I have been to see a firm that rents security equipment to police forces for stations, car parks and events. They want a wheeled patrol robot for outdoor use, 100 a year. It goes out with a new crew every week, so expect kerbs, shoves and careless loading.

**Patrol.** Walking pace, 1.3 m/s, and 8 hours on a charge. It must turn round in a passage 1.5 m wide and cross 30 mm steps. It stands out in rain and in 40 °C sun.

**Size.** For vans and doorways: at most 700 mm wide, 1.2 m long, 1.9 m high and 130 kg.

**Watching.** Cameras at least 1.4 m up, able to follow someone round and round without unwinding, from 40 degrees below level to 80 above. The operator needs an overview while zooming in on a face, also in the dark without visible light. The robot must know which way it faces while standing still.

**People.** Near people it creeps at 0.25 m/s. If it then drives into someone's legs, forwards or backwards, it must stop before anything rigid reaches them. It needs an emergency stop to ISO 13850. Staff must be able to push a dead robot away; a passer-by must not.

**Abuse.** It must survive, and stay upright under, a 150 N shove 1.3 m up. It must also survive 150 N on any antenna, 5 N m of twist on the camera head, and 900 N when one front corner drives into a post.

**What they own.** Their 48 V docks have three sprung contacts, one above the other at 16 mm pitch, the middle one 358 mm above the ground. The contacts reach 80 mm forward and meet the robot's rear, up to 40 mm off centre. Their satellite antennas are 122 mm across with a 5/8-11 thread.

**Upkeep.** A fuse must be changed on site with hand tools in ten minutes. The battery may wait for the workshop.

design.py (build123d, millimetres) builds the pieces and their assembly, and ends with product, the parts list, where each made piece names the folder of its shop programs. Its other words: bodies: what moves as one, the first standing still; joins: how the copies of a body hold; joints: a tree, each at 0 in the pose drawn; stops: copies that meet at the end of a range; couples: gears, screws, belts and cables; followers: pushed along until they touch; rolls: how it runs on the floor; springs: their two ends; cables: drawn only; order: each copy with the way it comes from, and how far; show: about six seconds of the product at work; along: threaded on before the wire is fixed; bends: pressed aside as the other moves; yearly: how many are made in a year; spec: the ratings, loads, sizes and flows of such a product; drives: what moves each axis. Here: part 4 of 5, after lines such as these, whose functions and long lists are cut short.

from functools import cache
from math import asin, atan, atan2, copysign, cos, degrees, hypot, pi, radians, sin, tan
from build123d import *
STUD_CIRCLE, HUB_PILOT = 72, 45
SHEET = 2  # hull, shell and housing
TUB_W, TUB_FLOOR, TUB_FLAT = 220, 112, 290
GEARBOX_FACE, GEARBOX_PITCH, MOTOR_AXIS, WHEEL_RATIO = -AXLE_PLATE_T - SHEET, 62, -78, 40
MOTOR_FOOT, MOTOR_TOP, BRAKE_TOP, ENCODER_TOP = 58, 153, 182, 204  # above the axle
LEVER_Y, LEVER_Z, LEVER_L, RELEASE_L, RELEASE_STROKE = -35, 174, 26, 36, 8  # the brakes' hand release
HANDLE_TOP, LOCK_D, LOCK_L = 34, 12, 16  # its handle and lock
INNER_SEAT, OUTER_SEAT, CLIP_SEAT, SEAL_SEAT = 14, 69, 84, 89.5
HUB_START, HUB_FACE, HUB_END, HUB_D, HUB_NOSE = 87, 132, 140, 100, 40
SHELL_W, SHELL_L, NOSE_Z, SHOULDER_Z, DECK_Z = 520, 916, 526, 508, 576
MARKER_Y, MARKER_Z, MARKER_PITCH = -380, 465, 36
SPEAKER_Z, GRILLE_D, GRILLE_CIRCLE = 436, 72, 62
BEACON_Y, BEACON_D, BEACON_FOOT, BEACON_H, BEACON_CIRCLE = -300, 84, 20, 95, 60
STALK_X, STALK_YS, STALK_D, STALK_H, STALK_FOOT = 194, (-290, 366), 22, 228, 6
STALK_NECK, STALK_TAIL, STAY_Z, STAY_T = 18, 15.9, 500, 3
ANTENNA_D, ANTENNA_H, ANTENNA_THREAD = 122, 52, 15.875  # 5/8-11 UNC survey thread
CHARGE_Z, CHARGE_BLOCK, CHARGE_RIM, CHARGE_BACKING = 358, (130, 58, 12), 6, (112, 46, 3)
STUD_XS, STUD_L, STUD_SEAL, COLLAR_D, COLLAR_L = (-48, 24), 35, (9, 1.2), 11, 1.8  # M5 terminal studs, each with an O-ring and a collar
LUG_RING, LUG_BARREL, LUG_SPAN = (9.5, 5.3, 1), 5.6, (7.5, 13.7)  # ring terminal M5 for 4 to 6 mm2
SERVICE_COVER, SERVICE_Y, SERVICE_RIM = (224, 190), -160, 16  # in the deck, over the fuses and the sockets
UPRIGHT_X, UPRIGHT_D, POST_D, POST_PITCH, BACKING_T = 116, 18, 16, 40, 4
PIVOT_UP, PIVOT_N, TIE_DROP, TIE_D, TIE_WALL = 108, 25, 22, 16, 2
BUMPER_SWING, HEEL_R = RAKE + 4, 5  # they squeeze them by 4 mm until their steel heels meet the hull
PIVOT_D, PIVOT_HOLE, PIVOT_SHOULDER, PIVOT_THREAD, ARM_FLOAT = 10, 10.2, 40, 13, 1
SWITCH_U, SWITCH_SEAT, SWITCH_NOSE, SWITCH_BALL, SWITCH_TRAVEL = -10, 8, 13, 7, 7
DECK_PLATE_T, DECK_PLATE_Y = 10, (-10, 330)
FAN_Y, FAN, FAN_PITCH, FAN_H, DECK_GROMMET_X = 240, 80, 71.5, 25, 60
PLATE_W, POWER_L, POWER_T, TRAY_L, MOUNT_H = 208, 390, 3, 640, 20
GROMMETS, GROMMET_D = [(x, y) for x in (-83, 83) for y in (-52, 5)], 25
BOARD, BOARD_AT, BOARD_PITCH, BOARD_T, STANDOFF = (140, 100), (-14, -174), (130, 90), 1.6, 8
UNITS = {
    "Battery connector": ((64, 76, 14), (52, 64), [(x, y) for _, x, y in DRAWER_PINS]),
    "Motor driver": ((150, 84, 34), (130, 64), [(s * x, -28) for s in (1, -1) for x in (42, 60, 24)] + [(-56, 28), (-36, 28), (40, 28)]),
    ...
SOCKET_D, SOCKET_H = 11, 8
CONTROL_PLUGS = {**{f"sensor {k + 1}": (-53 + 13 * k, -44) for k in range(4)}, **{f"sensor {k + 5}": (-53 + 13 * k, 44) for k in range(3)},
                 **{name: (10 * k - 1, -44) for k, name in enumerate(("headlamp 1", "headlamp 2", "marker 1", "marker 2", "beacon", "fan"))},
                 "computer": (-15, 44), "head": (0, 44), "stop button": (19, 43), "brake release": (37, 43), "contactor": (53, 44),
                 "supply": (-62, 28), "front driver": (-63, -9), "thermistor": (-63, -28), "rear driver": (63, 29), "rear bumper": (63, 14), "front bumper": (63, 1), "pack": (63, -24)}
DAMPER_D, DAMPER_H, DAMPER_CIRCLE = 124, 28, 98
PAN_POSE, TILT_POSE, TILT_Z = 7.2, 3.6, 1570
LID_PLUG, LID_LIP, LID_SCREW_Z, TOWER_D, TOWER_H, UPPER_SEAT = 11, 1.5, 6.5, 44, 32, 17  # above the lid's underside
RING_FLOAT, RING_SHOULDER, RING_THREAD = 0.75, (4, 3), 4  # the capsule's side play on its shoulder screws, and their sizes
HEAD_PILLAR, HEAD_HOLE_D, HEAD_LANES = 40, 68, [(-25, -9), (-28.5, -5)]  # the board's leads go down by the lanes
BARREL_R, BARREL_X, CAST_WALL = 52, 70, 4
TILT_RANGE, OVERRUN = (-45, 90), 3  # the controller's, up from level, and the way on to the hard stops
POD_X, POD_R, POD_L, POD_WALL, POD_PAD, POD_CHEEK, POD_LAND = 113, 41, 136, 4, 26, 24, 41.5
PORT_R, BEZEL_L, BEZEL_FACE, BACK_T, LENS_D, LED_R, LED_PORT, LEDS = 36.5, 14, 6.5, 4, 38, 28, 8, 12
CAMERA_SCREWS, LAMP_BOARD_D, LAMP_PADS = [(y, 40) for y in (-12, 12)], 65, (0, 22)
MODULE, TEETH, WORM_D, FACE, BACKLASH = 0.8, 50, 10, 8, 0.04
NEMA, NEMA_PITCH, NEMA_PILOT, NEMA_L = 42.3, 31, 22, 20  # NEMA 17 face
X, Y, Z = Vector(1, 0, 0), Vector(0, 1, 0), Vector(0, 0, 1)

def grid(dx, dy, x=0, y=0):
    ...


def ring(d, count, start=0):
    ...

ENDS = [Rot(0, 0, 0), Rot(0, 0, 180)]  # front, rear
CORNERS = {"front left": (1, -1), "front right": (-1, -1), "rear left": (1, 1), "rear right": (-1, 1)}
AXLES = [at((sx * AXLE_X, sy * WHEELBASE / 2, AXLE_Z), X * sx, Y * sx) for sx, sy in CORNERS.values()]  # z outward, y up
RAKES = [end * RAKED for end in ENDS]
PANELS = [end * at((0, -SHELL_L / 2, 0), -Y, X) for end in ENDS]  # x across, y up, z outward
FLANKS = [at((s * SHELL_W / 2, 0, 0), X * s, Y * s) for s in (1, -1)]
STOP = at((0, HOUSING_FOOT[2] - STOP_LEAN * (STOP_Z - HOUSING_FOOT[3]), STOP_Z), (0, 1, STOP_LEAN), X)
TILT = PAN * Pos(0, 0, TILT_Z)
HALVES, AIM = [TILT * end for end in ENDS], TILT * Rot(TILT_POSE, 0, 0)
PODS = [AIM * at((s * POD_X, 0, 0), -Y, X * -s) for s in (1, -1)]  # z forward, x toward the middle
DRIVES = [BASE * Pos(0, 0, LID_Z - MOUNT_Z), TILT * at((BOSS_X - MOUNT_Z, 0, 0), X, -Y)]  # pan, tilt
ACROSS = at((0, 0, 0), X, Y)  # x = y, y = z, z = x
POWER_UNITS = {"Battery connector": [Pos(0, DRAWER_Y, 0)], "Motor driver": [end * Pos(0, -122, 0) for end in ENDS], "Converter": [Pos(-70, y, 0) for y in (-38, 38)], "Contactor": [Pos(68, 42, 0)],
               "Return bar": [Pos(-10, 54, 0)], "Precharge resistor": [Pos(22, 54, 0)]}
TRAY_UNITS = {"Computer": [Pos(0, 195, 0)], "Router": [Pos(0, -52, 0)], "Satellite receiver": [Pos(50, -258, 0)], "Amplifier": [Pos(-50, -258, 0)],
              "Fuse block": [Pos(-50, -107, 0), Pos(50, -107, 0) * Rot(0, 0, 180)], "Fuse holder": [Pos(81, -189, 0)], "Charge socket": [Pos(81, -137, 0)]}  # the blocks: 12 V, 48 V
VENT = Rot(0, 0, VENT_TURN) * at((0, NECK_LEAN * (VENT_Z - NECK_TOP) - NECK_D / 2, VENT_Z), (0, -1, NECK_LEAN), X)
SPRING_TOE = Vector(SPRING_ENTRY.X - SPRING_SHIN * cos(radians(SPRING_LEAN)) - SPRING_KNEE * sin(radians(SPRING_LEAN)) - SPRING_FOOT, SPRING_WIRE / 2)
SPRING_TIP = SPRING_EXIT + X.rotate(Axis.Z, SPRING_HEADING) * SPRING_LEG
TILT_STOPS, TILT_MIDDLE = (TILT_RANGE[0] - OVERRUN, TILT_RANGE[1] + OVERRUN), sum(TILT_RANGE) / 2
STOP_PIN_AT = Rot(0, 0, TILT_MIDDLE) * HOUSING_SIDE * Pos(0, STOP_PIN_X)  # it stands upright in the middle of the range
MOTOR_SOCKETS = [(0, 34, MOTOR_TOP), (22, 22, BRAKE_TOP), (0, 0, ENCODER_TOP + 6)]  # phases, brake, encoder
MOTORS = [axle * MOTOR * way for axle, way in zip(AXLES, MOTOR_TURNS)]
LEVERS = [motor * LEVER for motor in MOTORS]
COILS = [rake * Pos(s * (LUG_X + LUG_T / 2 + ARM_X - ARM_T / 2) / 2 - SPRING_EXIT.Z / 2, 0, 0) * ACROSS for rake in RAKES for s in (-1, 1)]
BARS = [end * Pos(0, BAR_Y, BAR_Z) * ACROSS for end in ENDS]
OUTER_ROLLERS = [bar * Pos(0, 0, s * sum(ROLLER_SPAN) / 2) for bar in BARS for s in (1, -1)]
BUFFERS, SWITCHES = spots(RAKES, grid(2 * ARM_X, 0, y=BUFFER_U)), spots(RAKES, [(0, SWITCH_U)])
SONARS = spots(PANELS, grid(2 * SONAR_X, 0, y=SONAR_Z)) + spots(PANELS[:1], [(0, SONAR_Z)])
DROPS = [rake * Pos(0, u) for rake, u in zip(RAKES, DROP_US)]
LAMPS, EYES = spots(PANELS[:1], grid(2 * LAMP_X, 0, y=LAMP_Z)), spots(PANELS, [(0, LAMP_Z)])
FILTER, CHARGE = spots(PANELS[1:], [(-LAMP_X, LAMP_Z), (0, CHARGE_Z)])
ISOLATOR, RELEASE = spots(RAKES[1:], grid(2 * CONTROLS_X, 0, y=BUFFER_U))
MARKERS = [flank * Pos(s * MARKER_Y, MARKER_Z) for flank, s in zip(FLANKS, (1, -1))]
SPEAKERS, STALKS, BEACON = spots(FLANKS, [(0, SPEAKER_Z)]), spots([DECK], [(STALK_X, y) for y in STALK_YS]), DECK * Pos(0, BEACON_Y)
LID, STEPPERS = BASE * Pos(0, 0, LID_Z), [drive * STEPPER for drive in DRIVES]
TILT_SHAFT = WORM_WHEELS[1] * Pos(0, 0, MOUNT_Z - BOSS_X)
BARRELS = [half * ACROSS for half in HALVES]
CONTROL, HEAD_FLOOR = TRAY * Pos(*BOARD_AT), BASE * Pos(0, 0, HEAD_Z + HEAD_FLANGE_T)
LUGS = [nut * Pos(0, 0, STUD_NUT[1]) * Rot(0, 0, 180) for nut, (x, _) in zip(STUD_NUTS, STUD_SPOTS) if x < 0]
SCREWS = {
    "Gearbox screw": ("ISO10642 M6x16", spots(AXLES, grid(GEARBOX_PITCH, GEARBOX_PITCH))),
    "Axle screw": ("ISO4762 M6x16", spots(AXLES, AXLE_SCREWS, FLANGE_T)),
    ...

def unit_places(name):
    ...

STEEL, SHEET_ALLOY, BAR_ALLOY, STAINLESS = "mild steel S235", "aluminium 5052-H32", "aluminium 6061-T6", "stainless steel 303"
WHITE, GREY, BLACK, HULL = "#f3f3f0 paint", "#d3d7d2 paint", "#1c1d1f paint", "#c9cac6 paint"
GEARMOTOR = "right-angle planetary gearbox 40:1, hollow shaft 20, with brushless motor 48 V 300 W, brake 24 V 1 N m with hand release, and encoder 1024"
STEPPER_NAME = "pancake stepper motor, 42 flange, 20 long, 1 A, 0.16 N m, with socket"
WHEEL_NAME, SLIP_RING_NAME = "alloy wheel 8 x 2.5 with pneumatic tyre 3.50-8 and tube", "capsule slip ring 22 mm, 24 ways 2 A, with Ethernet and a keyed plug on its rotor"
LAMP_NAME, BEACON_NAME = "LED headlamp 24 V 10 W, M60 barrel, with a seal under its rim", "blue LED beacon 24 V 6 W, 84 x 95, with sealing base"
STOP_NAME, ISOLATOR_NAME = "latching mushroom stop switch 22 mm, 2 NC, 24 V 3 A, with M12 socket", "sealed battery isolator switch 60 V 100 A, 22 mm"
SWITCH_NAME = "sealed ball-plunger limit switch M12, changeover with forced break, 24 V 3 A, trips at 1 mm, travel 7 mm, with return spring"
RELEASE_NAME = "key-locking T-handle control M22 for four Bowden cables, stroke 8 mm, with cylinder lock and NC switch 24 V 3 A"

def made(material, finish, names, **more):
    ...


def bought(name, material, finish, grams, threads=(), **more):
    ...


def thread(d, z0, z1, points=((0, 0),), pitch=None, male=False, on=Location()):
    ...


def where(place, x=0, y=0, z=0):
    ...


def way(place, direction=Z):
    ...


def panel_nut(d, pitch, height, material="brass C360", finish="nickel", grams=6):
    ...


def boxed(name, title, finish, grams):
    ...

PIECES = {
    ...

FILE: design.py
    **made("case-hardening steel 16MnCr5", "polished steel", "Worm"),
    **made("stainless spring steel 301", "stainless steel", "Bumper spring"),
    **made("rubber EPDM", "black rubber", "Mast gasket, Cover gasket, Pod gasket"),
    **made("foam", "black rubber", "Housing gasket, Service gasket, Charge gasket"),  # closed-cell EPDM
    **made("silicone", "grey rubber", "Lamp pad"),
    **made("phenolic laminate", "black plastic", "Charge block, Charge backing"),
    **made("copper", "nickel", "Charge strip"),
    **made("PA12", WHITE, "Mast cover"),
    **made("FR4", "green plastic", "Control board, Head board"),
    **made("FR4", "black plastic", "Lamp board"),
    **{use: {"bought": name, "material": "stainless steel 304", "finish": "stainless steel"} for use, (name, _) in SCREWS.items()},
    "Clinch nut": {"bought": "CLINCH M5"},
    **{f"{place} nut": {"bought": "CLINCH M4"} for place in ("Service", "Nose", "Bridge")},
    "Service washer": {"bought": "NYLON M4"},
    "Wheel stud": {"bought": "ROD M10x35"},
    "Wheel nut": {"bought": "DIN1587 M10", "finish": "chrome"},
    **{f"Charge {part}": {"bought": name, "material": "brass C360", "finish": "nickel"} for part, name in (("stud", f"ROD M5x{STUD_L}"), ("washer", "ISO7089 M5"), ("nut", "ISO4032 M5"))},
    "Stud O-ring": {"bought": "ORING 5x1.5"},
    "Head nut": {"bought": "ISO7040 M6"},
    "Strap nut": {"bought": "ISO7040 M6"},
    "Pivot nut": {"bought": "ISO4035 M8"},
    "Worm nut": {"bought": "ISO4035 M5"},
    "Sealing washer": {"bought": "NYLON M3"},
    "Tilt O-ring": {"bought": "ORING 16.5x1.5"},
    "Lid O-ring": {"bought": "ORING 127x1.5"},
    **{f"{place} bearing {part} ring": {"bought": f"BEARING {size}"} for place, size in (("Axle", 6205), ("Head", 6804), ("Worm", 625)) for part in ("inner", "outer")},
    "Rivet nut": bought("blind rivet nut M6, flush head, steel", STEEL, "zinc steel", 4, thread(6, 0, 12)),
    "Gearbox": bought(GEARMOTOR, "aluminium", "aluminium", 1450, thread(6, GEARBOX_FACE, GEARBOX_FACE - 10, grid(GEARBOX_PITCH, GEARBOX_PITCH))),
    "Gearbox output": bought(GEARMOTOR, "steel C45", "ground steel", 350),
    "Motor stator": bought(GEARMOTOR, "laminated steel", "black paint", 1150),
    "Motor rotor": bought(GEARMOTOR, "steel C45", "ground steel", 420),
    "Motor brake": bought(GEARMOTOR, STEEL, "zinc steel", 330),
    "Brake lever": bought(GEARMOTOR, STEEL, "zinc steel", 8),
    "Brake release": bought(RELEASE_NAME, "aluminium", "black anodised aluminium", 35, thread(22, 0, -RELEASE_L, pitch=1.5, male=True)),
    "Release handle": bought(RELEASE_NAME, "PA6-GF30", "yellow plastic", 20),
    "Release lock": bought(RELEASE_NAME, "brass C360", "nickel", 13),
    "Charge spring washer": bought("spring lock washer M5, DIN 127 B, 5.1 x 9.2 x 1.2", "stainless spring steel 301", "stainless steel", 0.4),
    "Charge lug": bought("crimp ring terminal M5, 4-6 mm2", "copper", "tin", 1.4),
    "Motor encoder": bought(GEARMOTOR, "PA6", "black plastic", 60),
    "Circlip": bought("bore circlip DIN 472 52 x 2", "spring steel", "blackened steel", 9, flexible=True),
    "Axle seal": bought("rotary shaft seal 40 x 52 x 7, nbr", "rubber", "black rubber", 14),
    "Pan seal": bought("rotary shaft seal 22 x 35 x 7, nbr", "rubber", "black rubber", 8),
    "Tilt seal": bought("rotary shaft seal 20 x 35 x 7, nbr", "rubber", "black rubber", 8),
    "Gearbox key": bought("parallel key DIN 6885 A 6 x 6 x 32", "steel C45", "steel", 9),
    "Hub key": bought("parallel key DIN 6885 A 8 x 7 x 36", "steel C45", "steel", 15),
    "Rim": bought(WHEEL_NAME, "aluminium A356", "chrome", 1700),
    "Tyre": bought(WHEEL_NAME, "rubber", "black rubber", 2500),
    "Bar cap": bought("domed rubber ferrule for 24 mm tube", "rubber EPDM", "#2e3033 plastic", 9),
    "Bar pin": bought("slotted spring pin ISO 8752 4 x 30, heavy duty", "stainless spring steel 301", "stainless steel", 1.8, flexible=True),
    "Bumper buffer": bought("rubber bump stop 20 x 15 M5, stud 10 mm", "rubber", "black rubber", 11, thread(5, 0, -10, male=True)),
    "Pivot screw": bought("shoulder screw 10 x 40, M8, ISO 7379", "stainless steel 304", "stainless steel", 40, thread(8, -PIVOT_SHOULDER, -PIVOT_SHOULDER - PIVOT_THREAD, male=True)),
    "Bumper switch": bought(SWITCH_NAME, "zinc", "dark grey paint", 60, thread(12, -SWITCH_SEAT, 4, pitch=1, male=True)),
    "Switch plunger": bought(SWITCH_NAME, STAINLESS, "stainless steel", 6),
    "Switch nut": panel_nut(12, 1, 3, grams=3),
    "Battery": bought("lithium battery pack 48 V 40 Ah, 60 A, with blind-mate plug, protection board, thermistor and a fused charge port that the dock's pilot contact switches on", "aluminium", "#27508c paint", 12000),
    **boxed("Battery connector", "floating blind-mate drawer connector 60 V, two ways of 75 A, two of 30 A and four for signals", "black plastic", 130),
    **boxed("Motor driver", "dual brushless motor driver 48 V, 2 x 15 A peak, CAN, with fast-release brake outputs", "black paint", 520),
    **boxed("Converter", "fused DC converter 48 V, 120 W, output set to 24 V or 12 V", "aluminium", 230),
    **boxed("Contactor", "DC contactor 60 V 100 A, coil 24 V 3 W", "black plastic", 300),
    **boxed("Fuse holder", "fuse holder with bolt-down fuse 58 V 50 A", "black plastic", 70),
    **boxed("Return bar", "bus bar 100 A, three studs", "black plastic", 40),
    **boxed("Precharge resistor", "aluminium-clad resistor 220 ohm 15 W", "brass", 20),
    **boxed("Computer", "fanless computer and video recorder 12 V 35 W", "dark grey paint", 1700),
    **boxed("Router", "4G and Wi-Fi router with PoE switch, 12 V 20 W", "dark grey paint", 380),
    **boxed("Satellite receiver", "dual-antenna GNSS receiver with inertial unit, 12 V 3 W", "aluminium", 170),
    **boxed("Amplifier", "audio amplifier 12 V, 2 x 10 W", "black paint", 130),
    **boxed("Fuse block", "blade fuse block 58 V, four ways of 5 A, with return", "black plastic", 60),
    **boxed("Charge socket", "keyed three-pole coupler 60 V 30 A", "orange plastic", 25),
    "Tray mount": bought("rubber buffer mount 20 x 20 M6, stud 18 mm and tapped hole", "rubber", "black rubber", 16, thread(6, 0, -18, male=True) + thread(6, MOUNT_H, MOUNT_H - 7)),
    "Hood buffer": bought("rubber bump stop 20 x 10 M6, stud 18 mm", "rubber", "black rubber", 10, thread(6, 0, -18, male=True)),
    "Grommet": bought("push-in rubber grommet for a 25 mm hole, bore 19, 2 mm panel", "rubber", "black rubber", 3),
    "Mast grommet": bought("push-in rubber grommet for a 25 mm hole, bore 19, 3 mm panel", "rubber", "black rubber", 3),
    "Deck grommet": bought("push-in rubber grommet for a 25 mm hole, bore 19, 10 mm panel", "rubber", "black rubber", 5),
    "Flank seal": bought("self-adhesive closed-cell EPDM foam strip 12 x 8, cut to length", "foam", "black rubber", 18),
    "End seal": bought("self-adhesive closed-cell EPDM foam strip 12 x 8, 516 long", "foam", "black rubber", 8),
    "Mast bung": bought("split cable bung for a 30 mm hole, three cables", "rubber EPDM", "black rubber", 8),
    "Window trim": bought("rubber edge trim for 2 mm sheet, cut to length", "rubber EPDM", "black rubber", 12),
    "Battery pad": bought("self-adhesive foam pad 25 x 30 x 6", "foam", "black rubber", 1),
    "Lens collar": bought("foam lens collar 38 x 31 x 7.5", "foam", "black rubber", 0.5),
    "Radio antenna": bought("self-adhesive 4G and Wi-Fi antenna 90 x 10, with coax lead", "FR4", "black plastic", 2),
    "Worm wheel": bought("throated worm wheel, module 0.8, 50 teeth, for a right-hand one-start worm of 10 mm, bore 27 H7", "phosphor bronze", "bronze", 51),
    "Tolerance ring": bought("tolerance ring 25 x 27 x 8, slips at 5 N m", "stainless spring steel 301", "stainless steel", 1.5),
    "Clutch clip": bought("shaft circlip DIN 471 25 x 1.2, groove 23.9 x 1.3", "spring steel", "blackened steel", 1.8, flexible=True),
    "Breather": bought("membrane breather screw M4, IP67", STAINLESS, "blackened steel", 1, thread(4, 0, -CAST_WALL, male=True)),
    "Board spacer": bought("hexagon standoff M3 x 8", "brass C360", "nickel", 1.3, thread(3, 0, STANDOFF)),
    "Board pillar": bought("hexagon standoff M3 x 40, male and female", "brass C360", "nickel", 8.9, thread(3, HEAD_PILLAR, HEAD_PILLAR - 7) + thread(3, 0, -6, male=True)),
    "Cap pillar": bought("hexagon standoff M5 x 40, male and female", STAINLESS, "stainless steel", 16, thread(5, 40, 28) + thread(5, 0, -7, male=True)),
    "Fan": bought("fan 80 x 25, 24 V 2 W", "PBT-GF30", "black plastic", 85),
    "Headlamp": bought(LAMP_NAME, "aluminium", "chrome", 190, thread(60, 0, -40, pitch=1.5, male=True)),
    "Headlamp lens": bought(LAMP_NAME, "glass", "#24272b plastic", 40),
    "Air filter": bought("louvred air inlet filter, M60 barrel", "PA6", "grey plastic", 45, thread(60, 0, -20, pitch=1.5, male=True)),
    "Lamp nut": panel_nut(60, 1.5, 6, "PA6", "black plastic", 8),
    "Ultrasonic sensor": bought("ultrasonic sensor M16, RS485, 24 V 0.2 W", "PBT-GF30", "#a9a9ad plastic", 14, thread(16, 0, -16, pitch=1, male=True)),
    "Drop sensor": bought("laser time-of-flight range sensor M16, class 1, 0.05 to 2 m on diffuse ground, RS485, 24 V 0.5 W", "PBT-GF30", "#a9a9ad plastic", 20, thread(16, 0, -30, pitch=1, male=True)),
    "Sensor nut": panel_nut(16, 1, 4, "PA6", "black plastic", 1),
    "Body camera": bought("wide-angle network camera M20, IP67 with a seal under its head, PoE 2 W", "aluminium", "black paint", 35, thread(20, 0, -26, pitch=1, male=True)),
    "Camera nut": panel_nut(20, 1, 5),
    "Side marker": bought("LED side marker lamp 24 V 0.5 W, 58 x 21", "acrylic", "#a3271f plastic", 16, thread(3, 0, 7, grid(MARKER_PITCH, 0))),
    "Speaker": bought("weatherproof speaker 50 mm, 8 ohm 10 W", "ABS", "black plastic", 120, thread(3, 0, -7, ring(GRILLE_CIRCLE, 4, 45))),
    "Beacon base": bought(BEACON_NAME, "ABS", "black plastic", 170, thread(4, 0, 10, ring(BEACON_CIRCLE, 3, 90))),
    "Beacon dome": bought(BEACON_NAME, "PC", "#2447e0 plastic", 90),
    "Stalk nut": bought("thin nut M18 x 1.5", "stainless steel 304", "stainless steel", 26, thread(STALK_NECK, 0, 9, pitch=1.5)),
    "Antenna": bought("GNSS survey antenna 122 mm, 5/8-11 mount", "ASA", "white plastic", 280, thread(ANTENNA_THREAD, 0, 20, pitch=25.4 / 11)),
    "Stop button": bought(STOP_NAME, "PA6", "yellow plastic", 42, thread(22, 0, -47, pitch=1.5, male=True)),
    "Stop mushroom": bought(STOP_NAME, "PA6", "red plastic", 14),
    "Isolator": bought(ISOLATOR_NAME, "PA6-GF30", "black plastic", 90, thread(22, 0, -36, pitch=1.5, male=True)),
    "Isolator key": bought(ISOLATOR_NAME, "PA6", "red plastic", 8),
    "Button nut": panel_nut(22, 1.5, 6, "PA6", "grey plastic", 3),
    "Hole plug": bought("hole plug for a 10 mm hole", "rubber EPDM", "black rubber", 1),
    "Microphone": bought("waterproof electret microphone in a rubber boot, 10.6 x 5", "rubber", "black rubber", 1),
    "Damper": bought("bonded rubber ring mount 124 x 28, 4 x M5 each face", "rubber", "black rubber", 520, thread(5, 0, 10, ring(DAMPER_CIRCLE, 4)) + thread(5, DAMPER_H, DAMPER_H - 10, ring(DAMPER_CIRCLE, 4, 45))),
    "Slip ring": bought(SLIP_RING_NAME, "PA6", "black plastic", 28),
    "Slip ring rotor": bought(SLIP_RING_NAME, "PA6", "black plastic", 6),
    "Slip ring screw": bought("shoulder screw 4 x 3, M3", STAINLESS, "stainless steel", 1.3, thread(3, 0, -RING_THREAD, male=True)),
    "Spindle socket": bought("keyed miniature socket 13 mm, 24 ways 2 A, with flying leads", "PBT-GF30", "black plastic", 4),
    "Dowel sleeve": bought("hollow dowel 7 m6 x 4.5 x 8", "steel C45", "ground steel", 1.6),
    "Tilt stop pin": bought("hardened dowel pin ISO 8734 6 m6 x 14", "steel", "ground steel", 3.1),
    "Stepper motor": bought(STEPPER_NAME, "laminated steel", "black paint", 126, thread(3, 0, -4.5, grid(NEMA_PITCH, NEMA_PITCH))),
    "Stepper shaft": bought(STEPPER_NAME, STAINLESS, "ground steel", 6),
    "Home switch": bought("slotted optical switch 3.3 V, logic output", "PC", "black plastic", 2),
    "Zoom camera": bought("10x zoom network camera module, PoE 4 W", "aluminium", "black paint", 160, thread(3, POD_PAD, POD_PAD - 8, CAMERA_SCREWS, on=ACROSS)),
    "Pod window": bought("clear glass window 43 x 2, anti-reflection coated", "glass", "clear", 7),
    "Lamp lens": bought("infrared collimator lens 8 x 6 for 2835 emitters, 30 degrees", "acrylic", "#101114 plastic", 0.3),
}
PIECES["Hub"]["threads"] = thread(10, HUB_FACE, HUB_FACE - 16, ring(STUD_CIRCLE, 4, 45))
PIECES["Stalk"]["threads"] = thread(STALK_NECK, -22, -3, pitch=1.5, male=True) + thread(ANTENNA_THREAD, STALK_H + 4, STALK_H + 18, pitch=25.4 / 11, male=True)


def some(names, first=1, last=None):
    """Copies first to last of each of these pieces."""
    return [f"{name}-{k}" for name in names.split(", ") for k in range(first, (last or first) + 1)]


def share(names, each, k):
    """The copies that belong to place k, where each place has so many."""
    return some(names, k * each + 1, k * each + each)


def every(use):
    return some(use, 1, len(SCREWS[use][1]))


def mounted(units):
    return [copy for name, places in units.items() for copy in some(name, 1, len(places))]


def joined(kind, first, others):
    return [[first, other, kind] for other in others]


def put(names, direction=None, travel=40, **more):
    return {"put": names, **({"from": [round(v, 5) for v in direction], "travel": travel} if direction is not None else {}), **more}


def group(name, *steps):
    return {"group": name, "steps": list(steps)}


def drive_in(use, first=1, last=None):
    """Steps for these screws, one for each way that they point."""
    name, places = SCREWS[use]
    ways = {}
    for k in range(first, (last or len(places)) + 1):
        ways.setdefault(tuple(v + 0.0 for v in way(places[k - 1])), []).append(f"{use}-{k}")
    return [put(names, direction, int(name.split("x")[1]) + 2) for direction, names in ways.items()]


def through_panel(fitting, nut, place, length):
    """A threaded fitting from outside, then its nut from inside."""
    return [put(fitting, way(place), length + 2), put([nut], way(place, -Z), length + 2)]


BODIES = {"frame": []}
JOINTS, COUPLES, DRIVEN, JOINS = [], [], [], []
for k, corner in enumerate(CORNERS):
    wheel, rotor, n = f"{corner} wheel", f"{corner} rotor", k + 1
    BODIES[wheel] = some("Wheel shaft, Gearbox output, Bearing spacer, Thrust ring, Gearbox key, Hub key, Hub, Hub cap, Hub screw, Rim, Tyre", n) + share("Axle bearing inner ring", 2, k) + share("Wheel stud, Wheel nut", 4, k)
    BODIES[rotor] = some("Motor rotor", n)
    JOINTS += [{"name": wheel, "type": "hinge", "on": "frame", "moves": wheel, "at": where(AXLES[k], z=OUTER_SEAT), "axis": [1, 0, 0]},
               {"name": rotor, "type": "hinge", "on": "frame", "moves": rotor, "at": where(MOTORS[k], z=MOTOR_TOP), "axis": [0, 0, 1]}]
    COUPLES.append({"follows": rotor, "drive": wheel, "ratio": WHEEL_RATIO * CORNERS[corner][0], "between": some("Motor rotor, Gearbox output", n), "unit": True})
    DRIVEN.append({"joint": wheel, "by": some("Motor stator, Motor rotor", n), "rated": 34, "peak": 57, "speed": 450, "brake": True})
    lever, ratio = f"{corner} brake", degrees(asin(RELEASE_STROKE / LEVER_L)) / RELEASE_STROKE
    BODIES[lever] = some("Brake lever", n)
    JOINTS.append({"name": lever, "type": "hinge", "on": "frame", "moves": lever, "at": where(LEVERS[k]), "axis": way(LEVERS[k], X), "range": [0, ratio * RELEASE_STROKE]})
    COUPLES.append({"follows": lever, "drive": "release", "ratio": ratio, "cable": True})
    JOINS += joined("press", f"Wheel shaft-{n}", share("Axle bearing inner ring", 2, k) + some("Gearbox key, Hub key", n))
    JOINS += joined("press", f"Axle housing-{n}", some("Axle seal", n))
    JOINS += [[f"Tub side-{k % 2 + 1}", name, "weld"] for name in (f"Axle plate-{n}", f"{'Rear' if k > 1 else 'Front'} fender-{k % 2 + 1}", f"Nose sill-{n}")]
    JOINS += joined("weld", f"{'Rear' if k > 1 else 'Front'} fender-{k % 2 + 1}", [f"Nose sill-{n}", f"Middle sill-{k % 2 + 1}"])

CLUTCH = "Worm wheel, Clutch hub, Tolerance ring, Clutch clip"
BODIES["pan body"] = some(f"Pan spindle, Spindle socket, Slip ring rotor, Wheel set screw, {CLUTCH}") + some("Head bearing inner ring, Pan half, Breather, Dowel sleeve, Half screw, Tilt seal", 1, 2) + every("Spindle screw") \
    + some("Head bearing outer ring", 3, 4) + some("Drive bracket, Stepper motor, Worm bearing outer ring, Home switch", 2) + share("Bracket screw, Keeper screw, Sensor screw", 2, 1) + share("Stepper screw", 4, 1)
BODIES["pods"] = some("Tilt shaft, Tilt stop pin, Sunshade, Bridge nut, Bridge screw") + some(f"Wheel set screw, {CLUTCH}", 2) + some("Head bearing inner ring", 3, 4) + some("Tilt O-ring, Pod, Zoom camera, Lamp board, Lamp pad, Lens collar, Pod window, Pod bezel, Pod back", 1, 2) \
    + some("Pod gasket, Pod set screw, Camera screw, Sealing washer, Shade screw", 1, 4) + some("Bezel screw, Back screw, Lamp screw", 1, 6) + some("Lamp lens", 1, 2 * LEDS)
JOINTS += [{"name": "pan", "type": "hinge", "on": "frame", "moves": "pan body", "at": where(LID, z=UPPER_SEAT), "axis": [0, 0, 1]},
           {"name": "tilt", "type": "hinge", "on": "pan body", "moves": "pods", "at": where(TILT), "axis": way(TILT, -X), "range": [TILT_POSE + angle for angle in TILT_RANGE]}]
for k, (axis, carrier, speed, sense) in enumerate((("pan", "frame", 60, -1), ("tilt", "pan body", 40, 1))):
    worm, n = f"{axis} worm", k + 1
    BODIES[worm] = some("Worm, Stepper shaft, Worm set screw, Worm bearing inner ring, Worm nut", n)
    JOINTS.append({"name": worm, "type": "hinge", "on": carrier, "moves": worm, "at": where(STEPPERS[k]), "axis": way(STEPPERS[k])})
    COUPLES.append({"follows": worm, "drive": axis, "ratio": TEETH * sense, "between": some("Worm, Worm wheel", n)})
    DRIVEN.append({"joint": axis, "by": some("Stepper motor, Stepper shaft", n), "rated": 1.5, "peak": 3, "speed": speed, "brake": False})  # 0.08 at speed and 0.16 N m x 50 x 0.42, in grease; the worm locks itself
    JOINS += joined("press", f"Tolerance ring-{n}", some("Clutch hub, Worm wheel", n)) + joined("snap", f"Clutch hub-{n}", some("Clutch clip", n))
    JOINS += joined("glue", f"Pod bezel-{n}", some("Pod window", n) + share("Lamp lens", LEDS, k))
    JOINS += joined("press", f"Pan half-{n}", some("Tilt seal, Dowel sleeve", n))

STOPS = [{"joint": "tilt", "at": TILT_POSE + angle, "between": ["Tilt stop pin-1", "Pan half-2"]} for angle in TILT_STOPS]
SPRINGS, FOLLOWERS = [], []
BENDS = [some("Bumper buffer, Bumper arm", n) for n in range(1, 5)]

for k, end in enumerate(("front", "rear")):
    bumper, plunger, n = f"{end} bumper", f"{end} switch", k + 1
    BODIES[bumper], BODIES[plunger] = some("Bumper bar, Bumper tie, Bumper cam", n) + share("Bumper arm, Bar pin, Bar cap", 2, k), some("Switch plunger", n)
    JOINTS += [{"name": bumper, "type": "hinge", "on": "frame", "moves": bumper, "at": where(RAKES[k], z=PIVOT_N), "axis": way(RAKES[k], X), "range": [0, BUMPER_SWING]},
               {"name": plunger, "type": "slide", "on": "frame", "moves": plunger, "at": where(SWITCHES[k]), "axis": way(RAKES[k], -Z), "range": [0, SWITCH_TRAVEL]}]
    for j, (roller, place) in enumerate(zip(share("Outer roller", 2, k) + some("Middle roller", n), OUTER_ROLLERS[2 * k:2 * n] + [BARS[k]])):
        name = f"{end} roller {j + 1}"
        BODIES[name] = [roller]
        JOINTS.append({"name": name, "type": "hinge", "on": bumper, "moves": name, "at": where(place), "axis": way(place)})
    STOPS += [{"joint": bumper, "at": angle, "between": [f"Bumper arm-{2 * n}", "Tub floor-1"]} for angle in (0, BUMPER_SWING)]
    SPRINGS += [{"copy": f"Bumper spring-{j + 1}", "from": ["frame", where(COILS[j], *SPRING_TOE)], "to": [bumper, where(COILS[j], *SPRING_TIP)]} for j in (2 * k, 2 * k + 1)]
    FOLLOWERS.append({"joint": plunger, "between": some("Switch plunger, Bumper cam", n), "toward": -1})
    JOINS += joined("weld", f"Bumper tie-{n}", share("Bumper arm", 2, k) + some("Bumper cam", n)) + joined("press", f"Bumper bar-{n}", share("Bar pin, Bar cap", 2, k))
    JOINS += [[f"Bumper arm-{j}", f"Bar pin-{j}", "press"] for j in (2 * n - 1, 2 * n)]
    JOINS += [["Hood-1", f"End seal-{n}", "glue"], [f"{'Right' if k else 'Left'} flank-1", f"Flank seal-{n}", "glue"]]
    JOINS += joined("weld", f"Tub side-{n}", ["Tub floor-1"] + some("Rail, Middle sill", n) + some("Cross tube", 1, 6) + some("Axle tie", 1, 2))
    JOINS += joined("snap", f"Tub side-{n}", share("Window trim", 3, k))
    JOINS += [[*share("Guard bow", 2, k), "weld"]] + [[f"Guard upright-{2 * k + 1 + j}", name, "weld"] for j in (0, 1) for name in [f"Guard bow-{2 * k + 2 - j}"] + share("Guard post", 2, 2 * k + j)]

BODIES |= {"stop mushroom": ["Stop mushroom-1"], "isolator key": ["Isolator key-1"], "release handle": ["Release handle-1"], "release lock": ["Release lock-1"]}
JOINTS += [{"name": "stop", "type": "slide", "on": "frame", "moves": "stop mushroom", "at": where(STOP), "axis": way(STOP, -Z), "range": [0, 5], "holds_by": some("Stop button, Stop mushroom")},
           {"name": "isolator", "type": "hinge", "on": "frame", "moves": "isolator key", "at": where(ISOLATOR), "axis": way(ISOLATOR), "range": [0, 90], "holds_by": some("Isolator, Isolator key")},
           {"name": "release", "type": "slide", "on": "frame", "moves": "release handle", "at": where(RELEASE), "axis": way(RELEASE), "range": [0, RELEASE_STROKE], "holds_by": some("Brake release, Release handle"), "after": {"lock": 90}},
           {"name": "lock", "type": "hinge", "on": "release handle", "moves": "release lock", "at": where(RELEASE, z=HANDLE_TOP), "axis": way(RELEASE), "range": [0, 90], "holds_by": some("Release handle, Release lock")}]

# Welds are MIG on steel and TIG on aluminium; the windows and the lamp lenses are bonded with silicone
# The corner seams of the upper housing and its cap are welded too; each counts as one piece
# Screws and studs without a lock nut go in with thread locker, and the stalks' feet and the pan halves are bedded in sealant; neither is listed as a join
# The lamps, cameras, sensors and switches in the skin come with their own face seals, which are drawn as part of them
JOINS += joined("weld", "Tub floor-1", some("Bumper lug, Bumper cheek", 1, 4)) + joined("weld", "Belly plate-1", ["Battery tray-1"]) + joined("press", "Tub floor-1", some("Clinch nut", 1, 4))
JOINS += [join for k in range(6) for join in joined("crimp", f"Cross tube-{k + 1}", share("Rivet nut", 2, k))] + [join for k in (0, 1) for join in joined("crimp", f"Rail-{k + 1}", share("Rivet nut", 4, k + 3))]
JOINS += joined("weld", "Hood-1", some("Left flank, Right flank")) + joined("weld", "Upper housing-1", ["Housing foot-1"] + some("Hatch coaming", 1, 2)) + joined("weld", "Mast tube-1", some("Mast foot, Mast end")) + joined("weld", "Head wall-1", ["Head flange-1"])
JOINS += joined("press", "Housing foot-1", some("Clinch nut", 5, 14)) + joined("press", "Upper housing-1", some("Clinch nut", 15, 18)) + joined("snap", "Mast tube-1", some("Hole plug", 1, 2) + ["Mast grommet-1"])
JOINS += joined("weld", "Left flank-1", some("Stalk stay", 1, 2)) + joined("weld", "Hatch coaming-1", ["Hatch coaming-2"]) + joined("press", "Mast bung-1", some("Damper plate, Mast end"))
JOINS += joined("glue", "Housing cap-1", ["Mast gasket-1"]) + joined("glue", "Mast cover-1", some("Radio antenna", 1, 2)) + joined("glue", "Battery-1", some("Battery pad", 1, 4))
JOINS += joined("press", "Head lid-1", ["Pan seal-1"]) + joined("press", "Pan spindle-1", some("Head bearing inner ring", 1, 2) + ["Spindle socket-1"])
JOINS += joined("press", "Spindle socket-1", ["Slip ring rotor-1"]) + joined("press", "Hood-1", some("Service nut", 1, 8)) + joined("snap", "Deck plate-1", ["Deck grommet-1"]) + joined("glue", "Service cover-1", ["Service gasket-1"])
JOINS += joined("press", "Tilt shaft-1", some("Head bearing inner ring", 3, 4) + ["Tilt stop pin-1"]) + joined("press", "Mast cover-1", ["Microphone-1"]) + joined("snap", "Electronics tray-1", some("Grommet", 1, 4))
JOINS += [join for k in range(3) for join in joined("solder", f"Charge strip-{k + 1}", share("Charge stud", 2, k))] + joined("press", "Tub floor-1", some("Nose nut", 1, 3)) + joined("press", "Sunshade-1", ["Bridge nut-1"])


def hull_steps():
    steps = [put(["Tub floor-1"]), put(["Tub side-1"], X), put(some("Cross tube", 1, 6) + some("Axle tie", 1, 2), -X, 230), put(["Tub side-2"], -X)]
    for k, side in enumerate((X, -X)):
        steps += [put([f"Axle plate-{k + 1}", f"Axle plate-{k + 3}"], side), put(some("Rail, Front fender, Rear fender", k + 1), side), put(some("Middle sill, Nose sill", k + 1) + some("Nose sill", k + 3), side, 150),
                  put(share("Bumper lug, Bumper cheek", 2, k), way(RAKES[k]))]
    steps += [put(some("Rivet nut", 1, 4), -Z, 17), put(some("Rivet nut", 5, 20), Z, 17)] + [put(share("Clinch nut", 2, k), way(RAKES[k], -Z), 5) for k in (0, 1)]
    steps += [put(some("Nose nut", 1, 3), way(RAKES[0], -Z), 5), *drive_in("Nose screw")]
    return steps + [put(some("Hood buffer", 1, 2), Z, 20), put(some("Window trim", 1, 3), X, 8), put(some("Window trim", 4, 6), -X, 8)]


def axle_steps(k):
    n, out = k + 1, Vector(way(AXLES[k]))
    bearing = lambda j: put(some("Axle bearing inner ring, Axle bearing outer ring", 2 * k + j), out, 130)
    return [group(f"shaft {n}", put(some("Wheel shaft", n)), bearing(1), put(some("Bearing spacer", n), out, 115), bearing(2), put(some("Thrust ring", n), out, 60), put(some("Gearbox key, Hub key", n), Z, 10)),
            group(f"hub {n}", put(some("Hub", n)), put(share("Wheel stud", 4, k), out, 20)),
            group(f"axle {n}", put(some("Axle housing", n)), put([f"@shaft {n}"], out, 150), put(some("Circlip", n), out, 60), put(some("Axle seal", n), out, 55)),
            put([f"@axle {n}"], out, 180), *drive_in("Axle screw", 6 * k + 1, 6 * k + 6), put([f"@hub {n}"], out, 90), put(some("Hub cap", n), out), *drive_in("Hub screw", n, n)]


def bumper_steps(k):
    n, out, across = k + 1, Vector(way(RAKES[k])), Vector(way(RAKES[k], X))
    return [group(f"switch {n}", put(some("Bumper switch, Switch plunger", n)), put(some("Switch nut", n + 2), out, 28)), put([f"@switch {n}"], -out, 25), put(some("Switch nut", n), out, 22),
            *through_panel(some("Drop sensor", n), f"Sensor nut-{5 + n}", RAKES[k], 30), put(share("Bumper buffer", 2, k), out, 12), put(share("Bumper spring", 2, k), out),
            group(f"bumper {n}", put(some("Bumper tie", n)), put(some("Bumper cam", n), across, 90), put([f"Bumper arm-{2 * n - 1}"], -across), put([f"Bumper arm-{2 * n}"], across),
                  put(some("Middle roller", n), way(ENDS[k], -Y)), put(some("Bumper bar", n), across, 400), put(share("Bar pin", 2, k), Z, 32),
                  *[put(some(name, 2 * n - j), across * (2 * j - 1), travel) for j in (1, 0) for name, travel in (("Outer roller", 215), ("Bar cap", 20))]),
            put([f"@bumper {n}"], out, 60), put([f"Pivot screw-{2 * n - 1}"], -across, 55), put([f"Pivot screw-{2 * n}"], across, 55),
            put([f"Pivot nut-{2 * n - 1}"], across, 9), put([f"Pivot nut-{2 * n}"], -across, 9)]


def charge_steps():
    """The strips go on with their studs and O-rings, and the studs clamp block, hood and backing."""
    strips = [group(f"strip {k + 1}", put(some("Charge strip", k + 1)), put(share("Charge stud", 2, k), -Y, 5), put(share("Stud O-ring", 2, k), -Y, STUD_L)) for k in range(3)]
    stack = [some("Charge backing"), *[some(name, 1, 6) for name in ("Charge washer", "Charge spring washer", "Charge nut")], some("Charge lug", 1, 3), some("Charge spring washer", 7, 9), some("Charge nut", 7, 9)]
    return [put(["Charge gasket-1"], Y), put(["Charge block-1"], Y), *strips, *[put([f"@strip {k + 1}"], Y) for k in range(3)], *[put(names, -Y, 25) for names in stack]]


def shell_steps():
    steps = [put(["Hood-1"]), put(["Left flank-1"], X), put(["Right flank-1"], -X), put(some("Stalk stay", 1, 2), -X), put(some("Service nut", 1, 8), -Z, 5), *charge_steps()]
    for k, face in enumerate(PANELS):
        n, out = k + 1, Vector(way(face))
        steps += [group(f"bow {2 * n - j}", put([f"Guard bow-{2 * n - j}"]), put([f"Guard upright-{2 * n - 1 + j}"], way(face, X * (1 - 2 * j)), UPRIGHT_X + 20)) for j in (0, 1)]
        steps += [group(f"guard {n}", put([f"@bow {2 * n - 1}"]), put([f"@bow {2 * n}"], way(face, -X)), put(share("Guard post", 4, k), -out, 10)),
                  *through_panel(some("Body camera", n), f"Camera nut-{n}", face, 26), put([f"@guard {n}"], out), put(some("Guard backing", n), -out, 30), *drive_in("Guard screw", 4 * k + 1, 4 * k + 4)]
        flank = Vector(way(FLANKS[k]))
        steps += [*through_panel(some("Headlamp, Headlamp lens", n), f"Lamp nut-{n}", PANELS[0], 40), put(some("Side marker, Speaker grille", n), flank), put(some("Speaker", n), -flank),
                  put(some("Stalk foot", n), Z), put(some("Stalk nut", n), path=[[0, 0, -20], [-90, 0, 0], [0, 0, -300]]), put(some("Stalk", n), Z, 90),
                  put(some("End seal", n), -Z), put(some("Flank seal", n), -flank, 15)]
    steps += [step for k in range(5) for step in through_panel([f"Ultrasonic sensor-{k + 1}"], f"Sensor nut-{k + 1}", SONARS[k], 16)]
    return steps + [*drive_in("Marker screw"), *drive_in("Grille screw"), *through_panel(["Air filter-1"], "Lamp nut-3", FILTER, 20),
                    put(some("Beacon base, Beacon dome"), Z), *drive_in("Beacon screw"),
                    group("foot", put(["Housing foot-1"]), put(some("Clinch nut", 5, 14), Z, 5)),
                    group("housing", put(["Upper housing-1"]), put(some("Clinch nut", 15, 18), -Z, 5), put(["@foot"], -Z), put(["Hatch coaming-1"], Z), put(["Hatch coaming-2"], Z), put(some("Cap pillar", 1, 4), Z),
                          *through_panel(some("Stop button, Stop mushroom"), "Button nut-1", STOP, 47)),
                    put(["Housing gasket-1"], Z, 300), put(["@housing"], Z, 300), *drive_in("Housing screw"), put(some("Antenna", 1, 2), Z)]


def worm_drive(k):
    n, ahead = k + 1, Vector(way(STEPPERS[k]))
    return group(f"drive {n}", put(some("Drive bracket", n)), put(some("Home switch", n), way(DRIVES[k], -Z)), *drive_in("Sensor screw", 2 * k + 1, 2 * k + 2),
                 put(some("Worm bearing inner ring, Worm bearing outer ring", n), ahead), *drive_in("Keeper screw", 2 * k + 1, 2 * k + 2),
                 group(f"motor {n}", put(some("Stepper motor, Stepper shaft", n)), put(some("Worm", n), ahead), *drive_in("Worm set screw", n, n)),
                 put([f"@motor {n}"], -ahead, 60), *drive_in("Stepper screw", 4 * k + 1, 4 * k + 4), put(some("Worm nut", n), ahead, 10))


def pod_steps(k):
    """The pod goes on open; its leads are drawn out of the shaft and plugged before it is shut."""
    n, ahead = k + 1, Vector(way(PODS[k]))
    return [group(f"pod {n}", put(some("Pod", n)), put(some("Zoom camera", n), ahead, 70), put(share("Sealing washer", 2, k), way(BARRELS[k], -Z), 6), *drive_in("Camera screw", 2 * k + 1, 2 * k + 2)),
            put(some("Tilt O-ring", n), way(BARRELS[k]), 8), put([f"@pod {n}"], way(BARRELS[k])),
            group(f"bezel {n}", put(some("Pod bezel", n)), put(some("Pod window", n) + share("Lamp lens", LEDS, k), ahead, 10), put(some("Lens collar", n), -ahead, 15), put(some("Lamp pad", n), -ahead, 10),
                  put(some("Lamp board", n), -ahead, 10), *drive_in("Lamp screw", 3 * k + 1, 3 * k + 3)),
            put(some("Pod gasket", n), ahead, 15), put([f"@bezel {n}"], ahead, 15), *drive_in("Bezel screw", 3 * k + 1, 3 * k + 3),
            put(some("Pod gasket", n + 2), -ahead, 10), put(some("Pod back", n), -ahead, 10), *drive_in("Back screw", 3 * k + 1, 3 * k + 3)]


def clutch(k):
    n, below = k + 1, way(DRIVES[k], -Z)
    return group(f"clutch {n}", put(some("Clutch hub", n)), put(some("Tolerance ring", n), below, 12), put(some("Worm wheel", n), below, 12), put(some("Clutch clip", n), below, 5))


def head_steps():
    """The socket's leads are plugged to the tilt drive and fed through the tilt shaft while the second half is still off.
    Pan motor, home switch, slip ring and mast lead are plugged to the board under the open lid; then the base slides up over all, with the tails through its flange.
    Each bearing is pressed on by its inner ring: the upper pan bearing by a sleeve through the lid's empty lower seat."""
    left, bearing = Vector(way(BARRELS[0])), lambda n: some("Head bearing inner ring, Head bearing outer ring", n)
    half = lambda n, out: group(f"half {n}", put(some("Pan half", n)), put(some("Tilt seal", n), out, 10), put(some("Dowel sleeve", n), -out, 10),
                                put(some("Breather", n), way(HALVES[n - 1] * VENT), 6))
    return [clutch(0), clutch(1), group("tilt shaft", put(["Tilt shaft-1"]), put(["Tilt stop pin-1"], way(TILT_SHAFT * STOP_PIN_AT), 10), put(["@clutch 2"], left, 90), *drive_in("Wheel set screw", 2, 2),
                                        put(bearing(3), left, 60), put(bearing(4), -left, 60)), worm_drive(1),
            group("gear train", put(["@tilt shaft"]), put(["@drive 2"], -Z)), half(1, left), half(2, -left), worm_drive(0), group("spindle", put(["Pan spindle-1"]), put(["Spindle socket-1"], -Z, 18)),
            group("mechanism", put(["@half 1"]), put(["@gear train"], -left, 100), *drive_in("Bracket screw", 3, 4), put(["@spindle"], -Z), *drive_in("Spindle screw", 3, 4),
                  put(["@half 2"], -left, 100), *drive_in("Half screw"), *drive_in("Spindle screw", 1, 2),
                  group("lid", put(["Head lid-1"]), put(bearing(2), Z, 20), put(["Pan seal-1"], Z, 10), put(["Lid O-ring-1"], -Z, 12)),
                  put(["@lid"], -Z, 70), put(bearing(1), -Z), put(["@clutch 1"], -Z), *drive_in("Wheel set screw", 1, 1), put(["@drive 1"], Y, 60), *drive_in("Bracket screw", 1, 2),
                  put(some("Board pillar", 1, 3), -Z, 8), put(["Head board-1"], -Z, 20), *drive_in("Board screw", 5, 7), put(["Slip ring stay-1"], -Z, 60), *drive_in("Stay screw"),
                  put(some("Slip ring, Slip ring rotor"), -Z), put(some("Slip ring screw", 1, 3), -Z, 10)),
            group("base", put(["Head flange-1"]), put(["Head wall-1"], Z), put(["Damper-1"], -Z), *drive_in("Upper damper screw")),
            group("shade", put(["Sunshade-1"]), put(["Bridge nut-1"], way(AIM, -Z), 5), *drive_in("Bridge screw")),
            group("head", put(["@mechanism"]), put(["@base"], -Z, 80), *drive_in("Lid screw"),
                  group("head foot", put(["Damper plate-1"]), put(["Mast bung-1"], Z, 22)), put(["@head foot"], -Z), *drive_in("Lower damper screw"),
                  *pod_steps(0), *pod_steps(1), *drive_in("Pod set screw"), put(["@shade"], way(AIM), 100), *drive_in("Shade screw"))]


ORDER = hull_steps()
for k, axle in enumerate(AXLES):
    ORDER += [put(some("Gearbox, Gearbox output, Motor stator, Motor rotor, Motor brake, Brake lever, Motor encoder", k + 1), path=[list(Vector(way(axle)) * -6), [0, 0, 430]]), *drive_in("Gearbox screw", 4 * k + 1, 4 * k + 4)]
ORDER += through_panel(some("Isolator, Isolator key"), "Button nut-2", ISOLATOR, 36) + through_panel(some("Brake release, Release handle, Release lock"), "Button nut-3", RELEASE, RELEASE_L)
ORDER += [step for k in range(4) for step in axle_steps(k)] + bumper_steps(0) + bumper_steps(1)
ORDER += [step for k in range(4) for step in (put(some("Rim, Tyre", k + 1), way(AXLES[k]), 110), put(share("Wheel nut", 4, k), way(AXLES[k]), 15))]
ORDER += [group("power", put(["Power plate-1"]), put(mounted(POWER_UNITS), Z), *drive_in("Power unit screw")),
          put(["@power"], Z, 270), *drive_in("Power plate screw"), put(some("Tray mount", 1, 4), Z, 170),
          group("electronics", put(["Electronics tray-1"]), put(some("Grommet", 1, 4), Z, 10), put(mounted(TRAY_UNITS) + some("Board spacer", 1, 4), Z), *drive_in("Tray unit screw"), *drive_in("Spacer screw"),
                put(["Control board-1"], Z, 60), *drive_in("Board screw", 1, 4)),
          put(["@electronics"], Z, 140), *drive_in("Tray screw"), put(["Deck plate-1"], Z), *drive_in("Deck screw"), put(["Deck grommet-1"], Z, 15), put(["Fan-1"], Z), *drive_in("Fan screw"),
          group("shell", *shell_steps()), put(["@shell"], Z, 330), *drive_in("Shell screw"),
          group("mast", put(["Mast tube-1"]), put(["Mast foot-1"], -Z), put(["Mast end-1"], Z)), put(["@mast"], Z, 300), *drive_in("Mast screw"),
          group("cap", put(["Housing cap-1"]), put(["Mast gasket-1"], -Z)), put(["@cap"], Z, 700), *drive_in("Cap screw"),
          put(some("Hole plug", 1, 2) + ["Mast grommet-1"], -Y, 10), put(["Cover gasket-1"], -Y),
          group("cover", put(["Mast cover-1"]), put(["Microphone-1"] + some("Radio antenna", 1, 2), Y, 30)), put(["@cover"], -Y), *drive_in("Cover screw"),
          put(["Mast plate-1"], Z), *drive_in("Mast plate screw"), *head_steps(), put(["@head"], Z), *drive_in("Head screw"), put(some("Head nut", 1, 4), Z, 13),
          group("service cover", put(["Service cover-1"]), put(["Service gasket-1"], -Z)),  # the leads of shell, mast and head are plugged through its opening first
          put(["@service cover"], Z), put(some("Service washer", 1, 8), Z, 5), *drive_in("Service screw"),
          group("battery", put(["Belly plate-1"]), put(["Battery tray-1"], Z), put(["Battery-1"], Z), put(some("Battery pad", 1, 4), Z), put(some("Battery strap", 1, 2), Z, 180),
                *drive_in("Strap screw"), put(some("Strap nut", 1, 4), Z, 10)),
          put(["@battery"], -Z, 190), *drive_in("Belly screw")]  # last, with the robot on stands under its axle housings; the pack plugs itself in over the last 13 mm

# ---------------------------------------------------------------- harness


def cable(d, *corners, finish="black rubber"):
    """A cable through corners, each a point or (body, point), bent round them at up to four diameters."""
    bodies = [c[0] if isinstance(c[0], str) else "frame" for c in corners]
    points = [Vector(c[1] if isinstance(c[0], str) else c) for c in corners]
    legs = [b - a for a, b in zip(points, points[1:])]
    wants = [0] + [4 * d * tan(radians(a.get_angle(b)) / 2) for a, b in zip(legs, legs[1:])] + [0]
    marks = [(bodies[0], points[0], legs[0])]
    for k in range(1, len(legs)):
        back = wants[k] * min(1, *[(legs[j].length - 0.5) / (wants[j] + wants[j + 1]) for j in (k - 1, k)])
        marks += [(bodies[k], points[k] - legs[k - 1].normalized() * back, legs[k - 1]), (bodies[k], points[k] + legs[k].normalized() * back, legs[k])]
    marks.append((bodies[-1], points[-1], legs[-1]))
    return {"d": d, "finish": finish, "through": [[body, [round(v, 2) for v in point], [round(v, 4) for v in leg.normalized()]] for body, point, leg in marks]}


def socket(name, number, copy=0):
    (_, _, height), _, sockets = UNITS[name]
    return where(unit_places(name)[copy], *sockets[number], height + SOCKET_H)


def plug(name, shift=0):
    x, y = CONTROL_PLUGS[name]
    return where(CONTROL, x, y + shift, STANDOFF + BOARD_T)


def rise(point, z):
    """From a socket straight up or down to the height z."""
    return [point, (*point[:2], z)]


def drop(point, z):
    return rise(point, z)[::-1]


def hop(d, start, z, end, **more):
    return cable(d, *rise(start, z), *drop(end, z), **more)


def in_grommet(grommet, seat):
    """One of the four places for a cable in this grommet."""
    (x, y), (dx, dy) = GROMMETS[grommet], ring(10, 4)[seat]
    return x + dx, y + dy


def through_tray(d, start, grommet, seat, end, low=398, high=492, climb=0, **more):
    """A cable that starts close beside its grommet climbs to it on a slant, to keep its bends wide."""
    spot = in_grommet(grommet, seat)
    return cable(d, *rise(start, low - climb), (*spot, low), (*spot, high), *drop(end, high), **more)


def behind(place, depth, run, x=0):
    """From the back of a panel fitting, straight inward."""
    return [where(place, x, 0, -depth), where(place, x, 0, -depth - run)]


def power_cables():
    """The pack has no leads of its own: all start at the connector on the power plate."""
    red, (plus, minus, charge, data) = {"finish": "red rubber"}, (socket("Battery connector", k) for k in range(4))
    live, switched, down = socket("Contactor", 0), socket("Contactor", 1), in_grommet(2, 1)
    cables = [through_tray(6, plus, 2, 3, socket("Fuse holder", 0), 400, 500, **red), hop(6, minus, 390, socket("Return bar", 0)),
              through_tray(6, charge, 2, 0, socket("Charge socket", 1), 414, 510, finish="orange rubber"), through_tray(3.5, data, 0, 3, plug("thermistor"), 404, 504)]
    for k, start in enumerate(([*rise(socket("Fuse holder", 1), 520), (*down, 520), (*down, 410)], rise(live, 404))):
        x, z, (stud, inward) = 97 - 12 * k, start[-1][2], behind(ISOLATOR, 36, 24, 10 * k - 5)
        cables.append(cable(6, *start, (x, 90, z), (x, 200, z), (x, 260, 366), (x, inward[1], 366), (*inward[:2], 300), inward, stud, **red))
    cables += [through_tray(6, live, 3, 0, socket("Fuse block", 0, 1), 418, 530, climb=20, **red), hop(2.5, socket("Fuse block", 3, 1), 486, plug("pack", -4), **red),
               through_tray(2.5, socket("Precharge resistor", 0), 3, 2, plug("pack", 4), 392, 496, **red), hop(6, socket("Precharge resistor", 1), 403, switched, **red)]
    for k in (0, 1):
        cables += [hop(6, switched, 403, socket("Motor driver", 6, k), **red), hop(6, socket("Return bar", k + 1), 382, socket("Motor driver", 7, k)),
                   through_tray(3, socket("Converter", 0, k), 1, 2 * k + 1, socket("Fuse block", k + 1, 1), 394, 498 + 4 * k, **red), hop(3, socket("Return bar", k + 1), 372, socket("Converter", 1, k))]
    cables += [through_tray(5, socket("Converter", 2, 0), 0, 2, plug("supply"), climb=24), through_tray(6, socket("Converter", 2, 1), 0, 1, socket("Fuse block", 0), high=512),
               through_tray(3.5, socket("Contactor", 2), 3, 3, plug("contactor"), 418, 504)]
    return cables + [hop(4, socket("Fuse block", k + 1), 516, socket(name, number)) for k, (name, number) in enumerate((("Amplifier", 2), ("Router", 0), ("Computer", 0), ("Satellite receiver", 2)))]


def release_cables():
    """Bowden cables from the brakes' levers to the handle; the front ones run beside the battery."""
    cables = []
    for corner, (sx, sy), lever, (x, y) in zip(CORNERS, CORNERS.values(), LEVERS, ring(7, 4, 45)):
        eye, rod, inward = where(lever, y=-LEVER_L), where(RELEASE, x, y, -RELEASE_L), where(RELEASE, x, y, -RELEASE_L - 28)
        lane = [(100 * sx, eye[1] - 2, 268), (100 * sx, 285, 268)] if sy < 0 else []
        cables.append(cable(5, ("release handle", rod), inward, (*inward[:2], 285), *lane[::-1], (*eye[:2], 285), (f"{corner} brake", eye), finish="grey rubber"))
    return cables


def drive_cables():
    cables = [through_tray(5, socket("Motor driver", 8, 0), 0, 0, plug("front driver"), 412, 498), through_tray(5, socket("Motor driver", 8, 1), 3, 1, plug("rear driver"), 414, 510)]
    for motor, (sx, sy) in zip(MOTORS, CORNERS.values()):
        first = 0 if sx * sy < 0 else 3
        cables += [hop(d, where(motor, *MOTOR_SOCKETS[k]), z, socket("Motor driver", first + k, sy > 0), finish=finish)
                   for k, (d, z, finish) in enumerate(((7, 384, "orange rubber"), (4, 398, "black rubber"), (5, 420, "green rubber")))]
    return cables


def home(d, start, y, z, end):
    """Up to the height z, across at y, and along the tray to a socket."""
    return cable(d, *start, (*start[-1][:2], z), *([(end[0], y, z)] if abs(start[-1][0]) > TUB_W / 2 else []), *drop(end, z))


def hull_cables():
    """Laid and plugged before the deck plate goes on; the stop button's lead is plugged to the button through the hatch under the cap."""
    fan_x, stop_x = DECK_GROMMET_X - 3, DECK_GROMMET_X + 3
    cables = [cable(2.5, (FAN / 2, FAN_Y, 588), (fan_x, FAN_Y, 588), (fan_x, FAN_Y, 536), *drop(plug("fan"), 536)),
              cable(5, *behind(STOP, 47, 14), (stop_x, 285, 608), (stop_x, FAN_Y, 608), (stop_x, FAN_Y, 542), *drop(plug("stop button"), 542), finish="yellow rubber"),
              hop(4, socket("Computer", 2), 522, plug("computer")), hop(5, socket("Computer", 1), 526, socket("Router", 1)), hop(4, socket("Computer", 3), 532, socket("Satellite receiver", 3)),
              hop(3, socket("Computer", 4), 537, socket("Amplifier", 3)), home(3, behind(RELEASE, RELEASE_L, 14, 8), 0, 518, plug("brake release"))]
    for k, end in enumerate(("front", "rear")):
        z = 502 + 22 * k
        cables += [home(4, behind(SWITCHES[k], SWITCH_SEAT + 22, 38), 0, z, plug(f"{end} bumper")), home(3, behind(DROPS[k], 30, 50), 0, z + 5, plug(f"sensor {4 + 3 * k}"))]
    return cables


def shell_cables():
    """Tied inside the shell, they come down with it; their plugs hang in the service opening, and none passes under the deck plate or through the hull."""
    z = DECK_Z - SHEET - DECK_PLATE_T / 2

    def over_rail(d, start, x, y, end, **more):
        """Forward under the deck at x, and over the rail at y."""
        return cable(d, *start, (x, start[-1][1] - 25, z - 8), (x, y + 40, z), (x, y, z), (copysign(SERVICE_COVER[0] / 2 - 2 * SERVICE_RIM, x), y, z), *drop(end, 530), **more)

    cables = [cable(4, *rise(where(BEACON), 530), *drop(plug("beacon"), 530)), home(3, behind(SONARS[4], 16, 36), 0, 512, plug("sensor 3")), home(5, behind(EYES[0], 26, 50), 0, 540, socket("Router", 2))]
    for k, side in enumerate((1, -1)):
        cables += [home(4, behind(LAMPS[k], 40, 22), -396, 496, plug(f"headlamp {k + 1}")), home(3, behind(MARKERS[k], 0, 30), -385, 508, plug(f"marker {k + 1}"))]
        front, rear = ([*start, (copysign(240, start[0][0]), start[1][1], 400), (copysign(240, start[0][0]), start[1][1], 484)] for start in (behind(SONARS[j], 16, 12) for j in (k, k + 2)))
        cables += [cable(3, *front, (0, -404, 502), *drop(plug(f"sensor {k + 1}"), 502)), over_rail(3, [*rear, (162 * side, 405, 535)], 162 * side, -130, plug(f"sensor {6 - k}"))]
        cables.append(over_rail(4, [*behind(SPEAKERS[k], SHEET + 26, 44), (188 * side, 0, 520)], 188 * side, -220, socket("Amplifier", k)))
    front, rear = (rise(where(stalk, z=STALK_FOOT + STALK_H + 20), 470) for stalk in STALKS)
    cables += [cable(5, *front, (160, -260, 470), (160, -228, z), (80, -228, z), *drop(socket("Satellite receiver", 0), 530)),
               over_rail(5, [*rear, (180, 300, 470), (180, 290, 530)], 180, -210, socket("Satellite receiver", 1)),
               over_rail(5, [*behind(EYES[1], 26, 34), (0, 398, 520), (-169, 405, 535)], -169, -110, socket("Router", 5))]
    fork = (90, 405, CHARGE_Z + 40)
    for lug in LUGS:
        barrel = where(lug, sum(LUG_SPAN) / 2, 0, LUG_BARREL / 2)
        cables.append(cable(3.5, barrel, (fork[0], *barrel[1:]), (*fork[:2], barrel[2]), fork, finish="orange rubber"))
    return cables + [over_rail(6, [*rise(fork, 510), (169, 405, 535)], 169, -144, socket("Charge socket", 0), finish="orange rubber")]
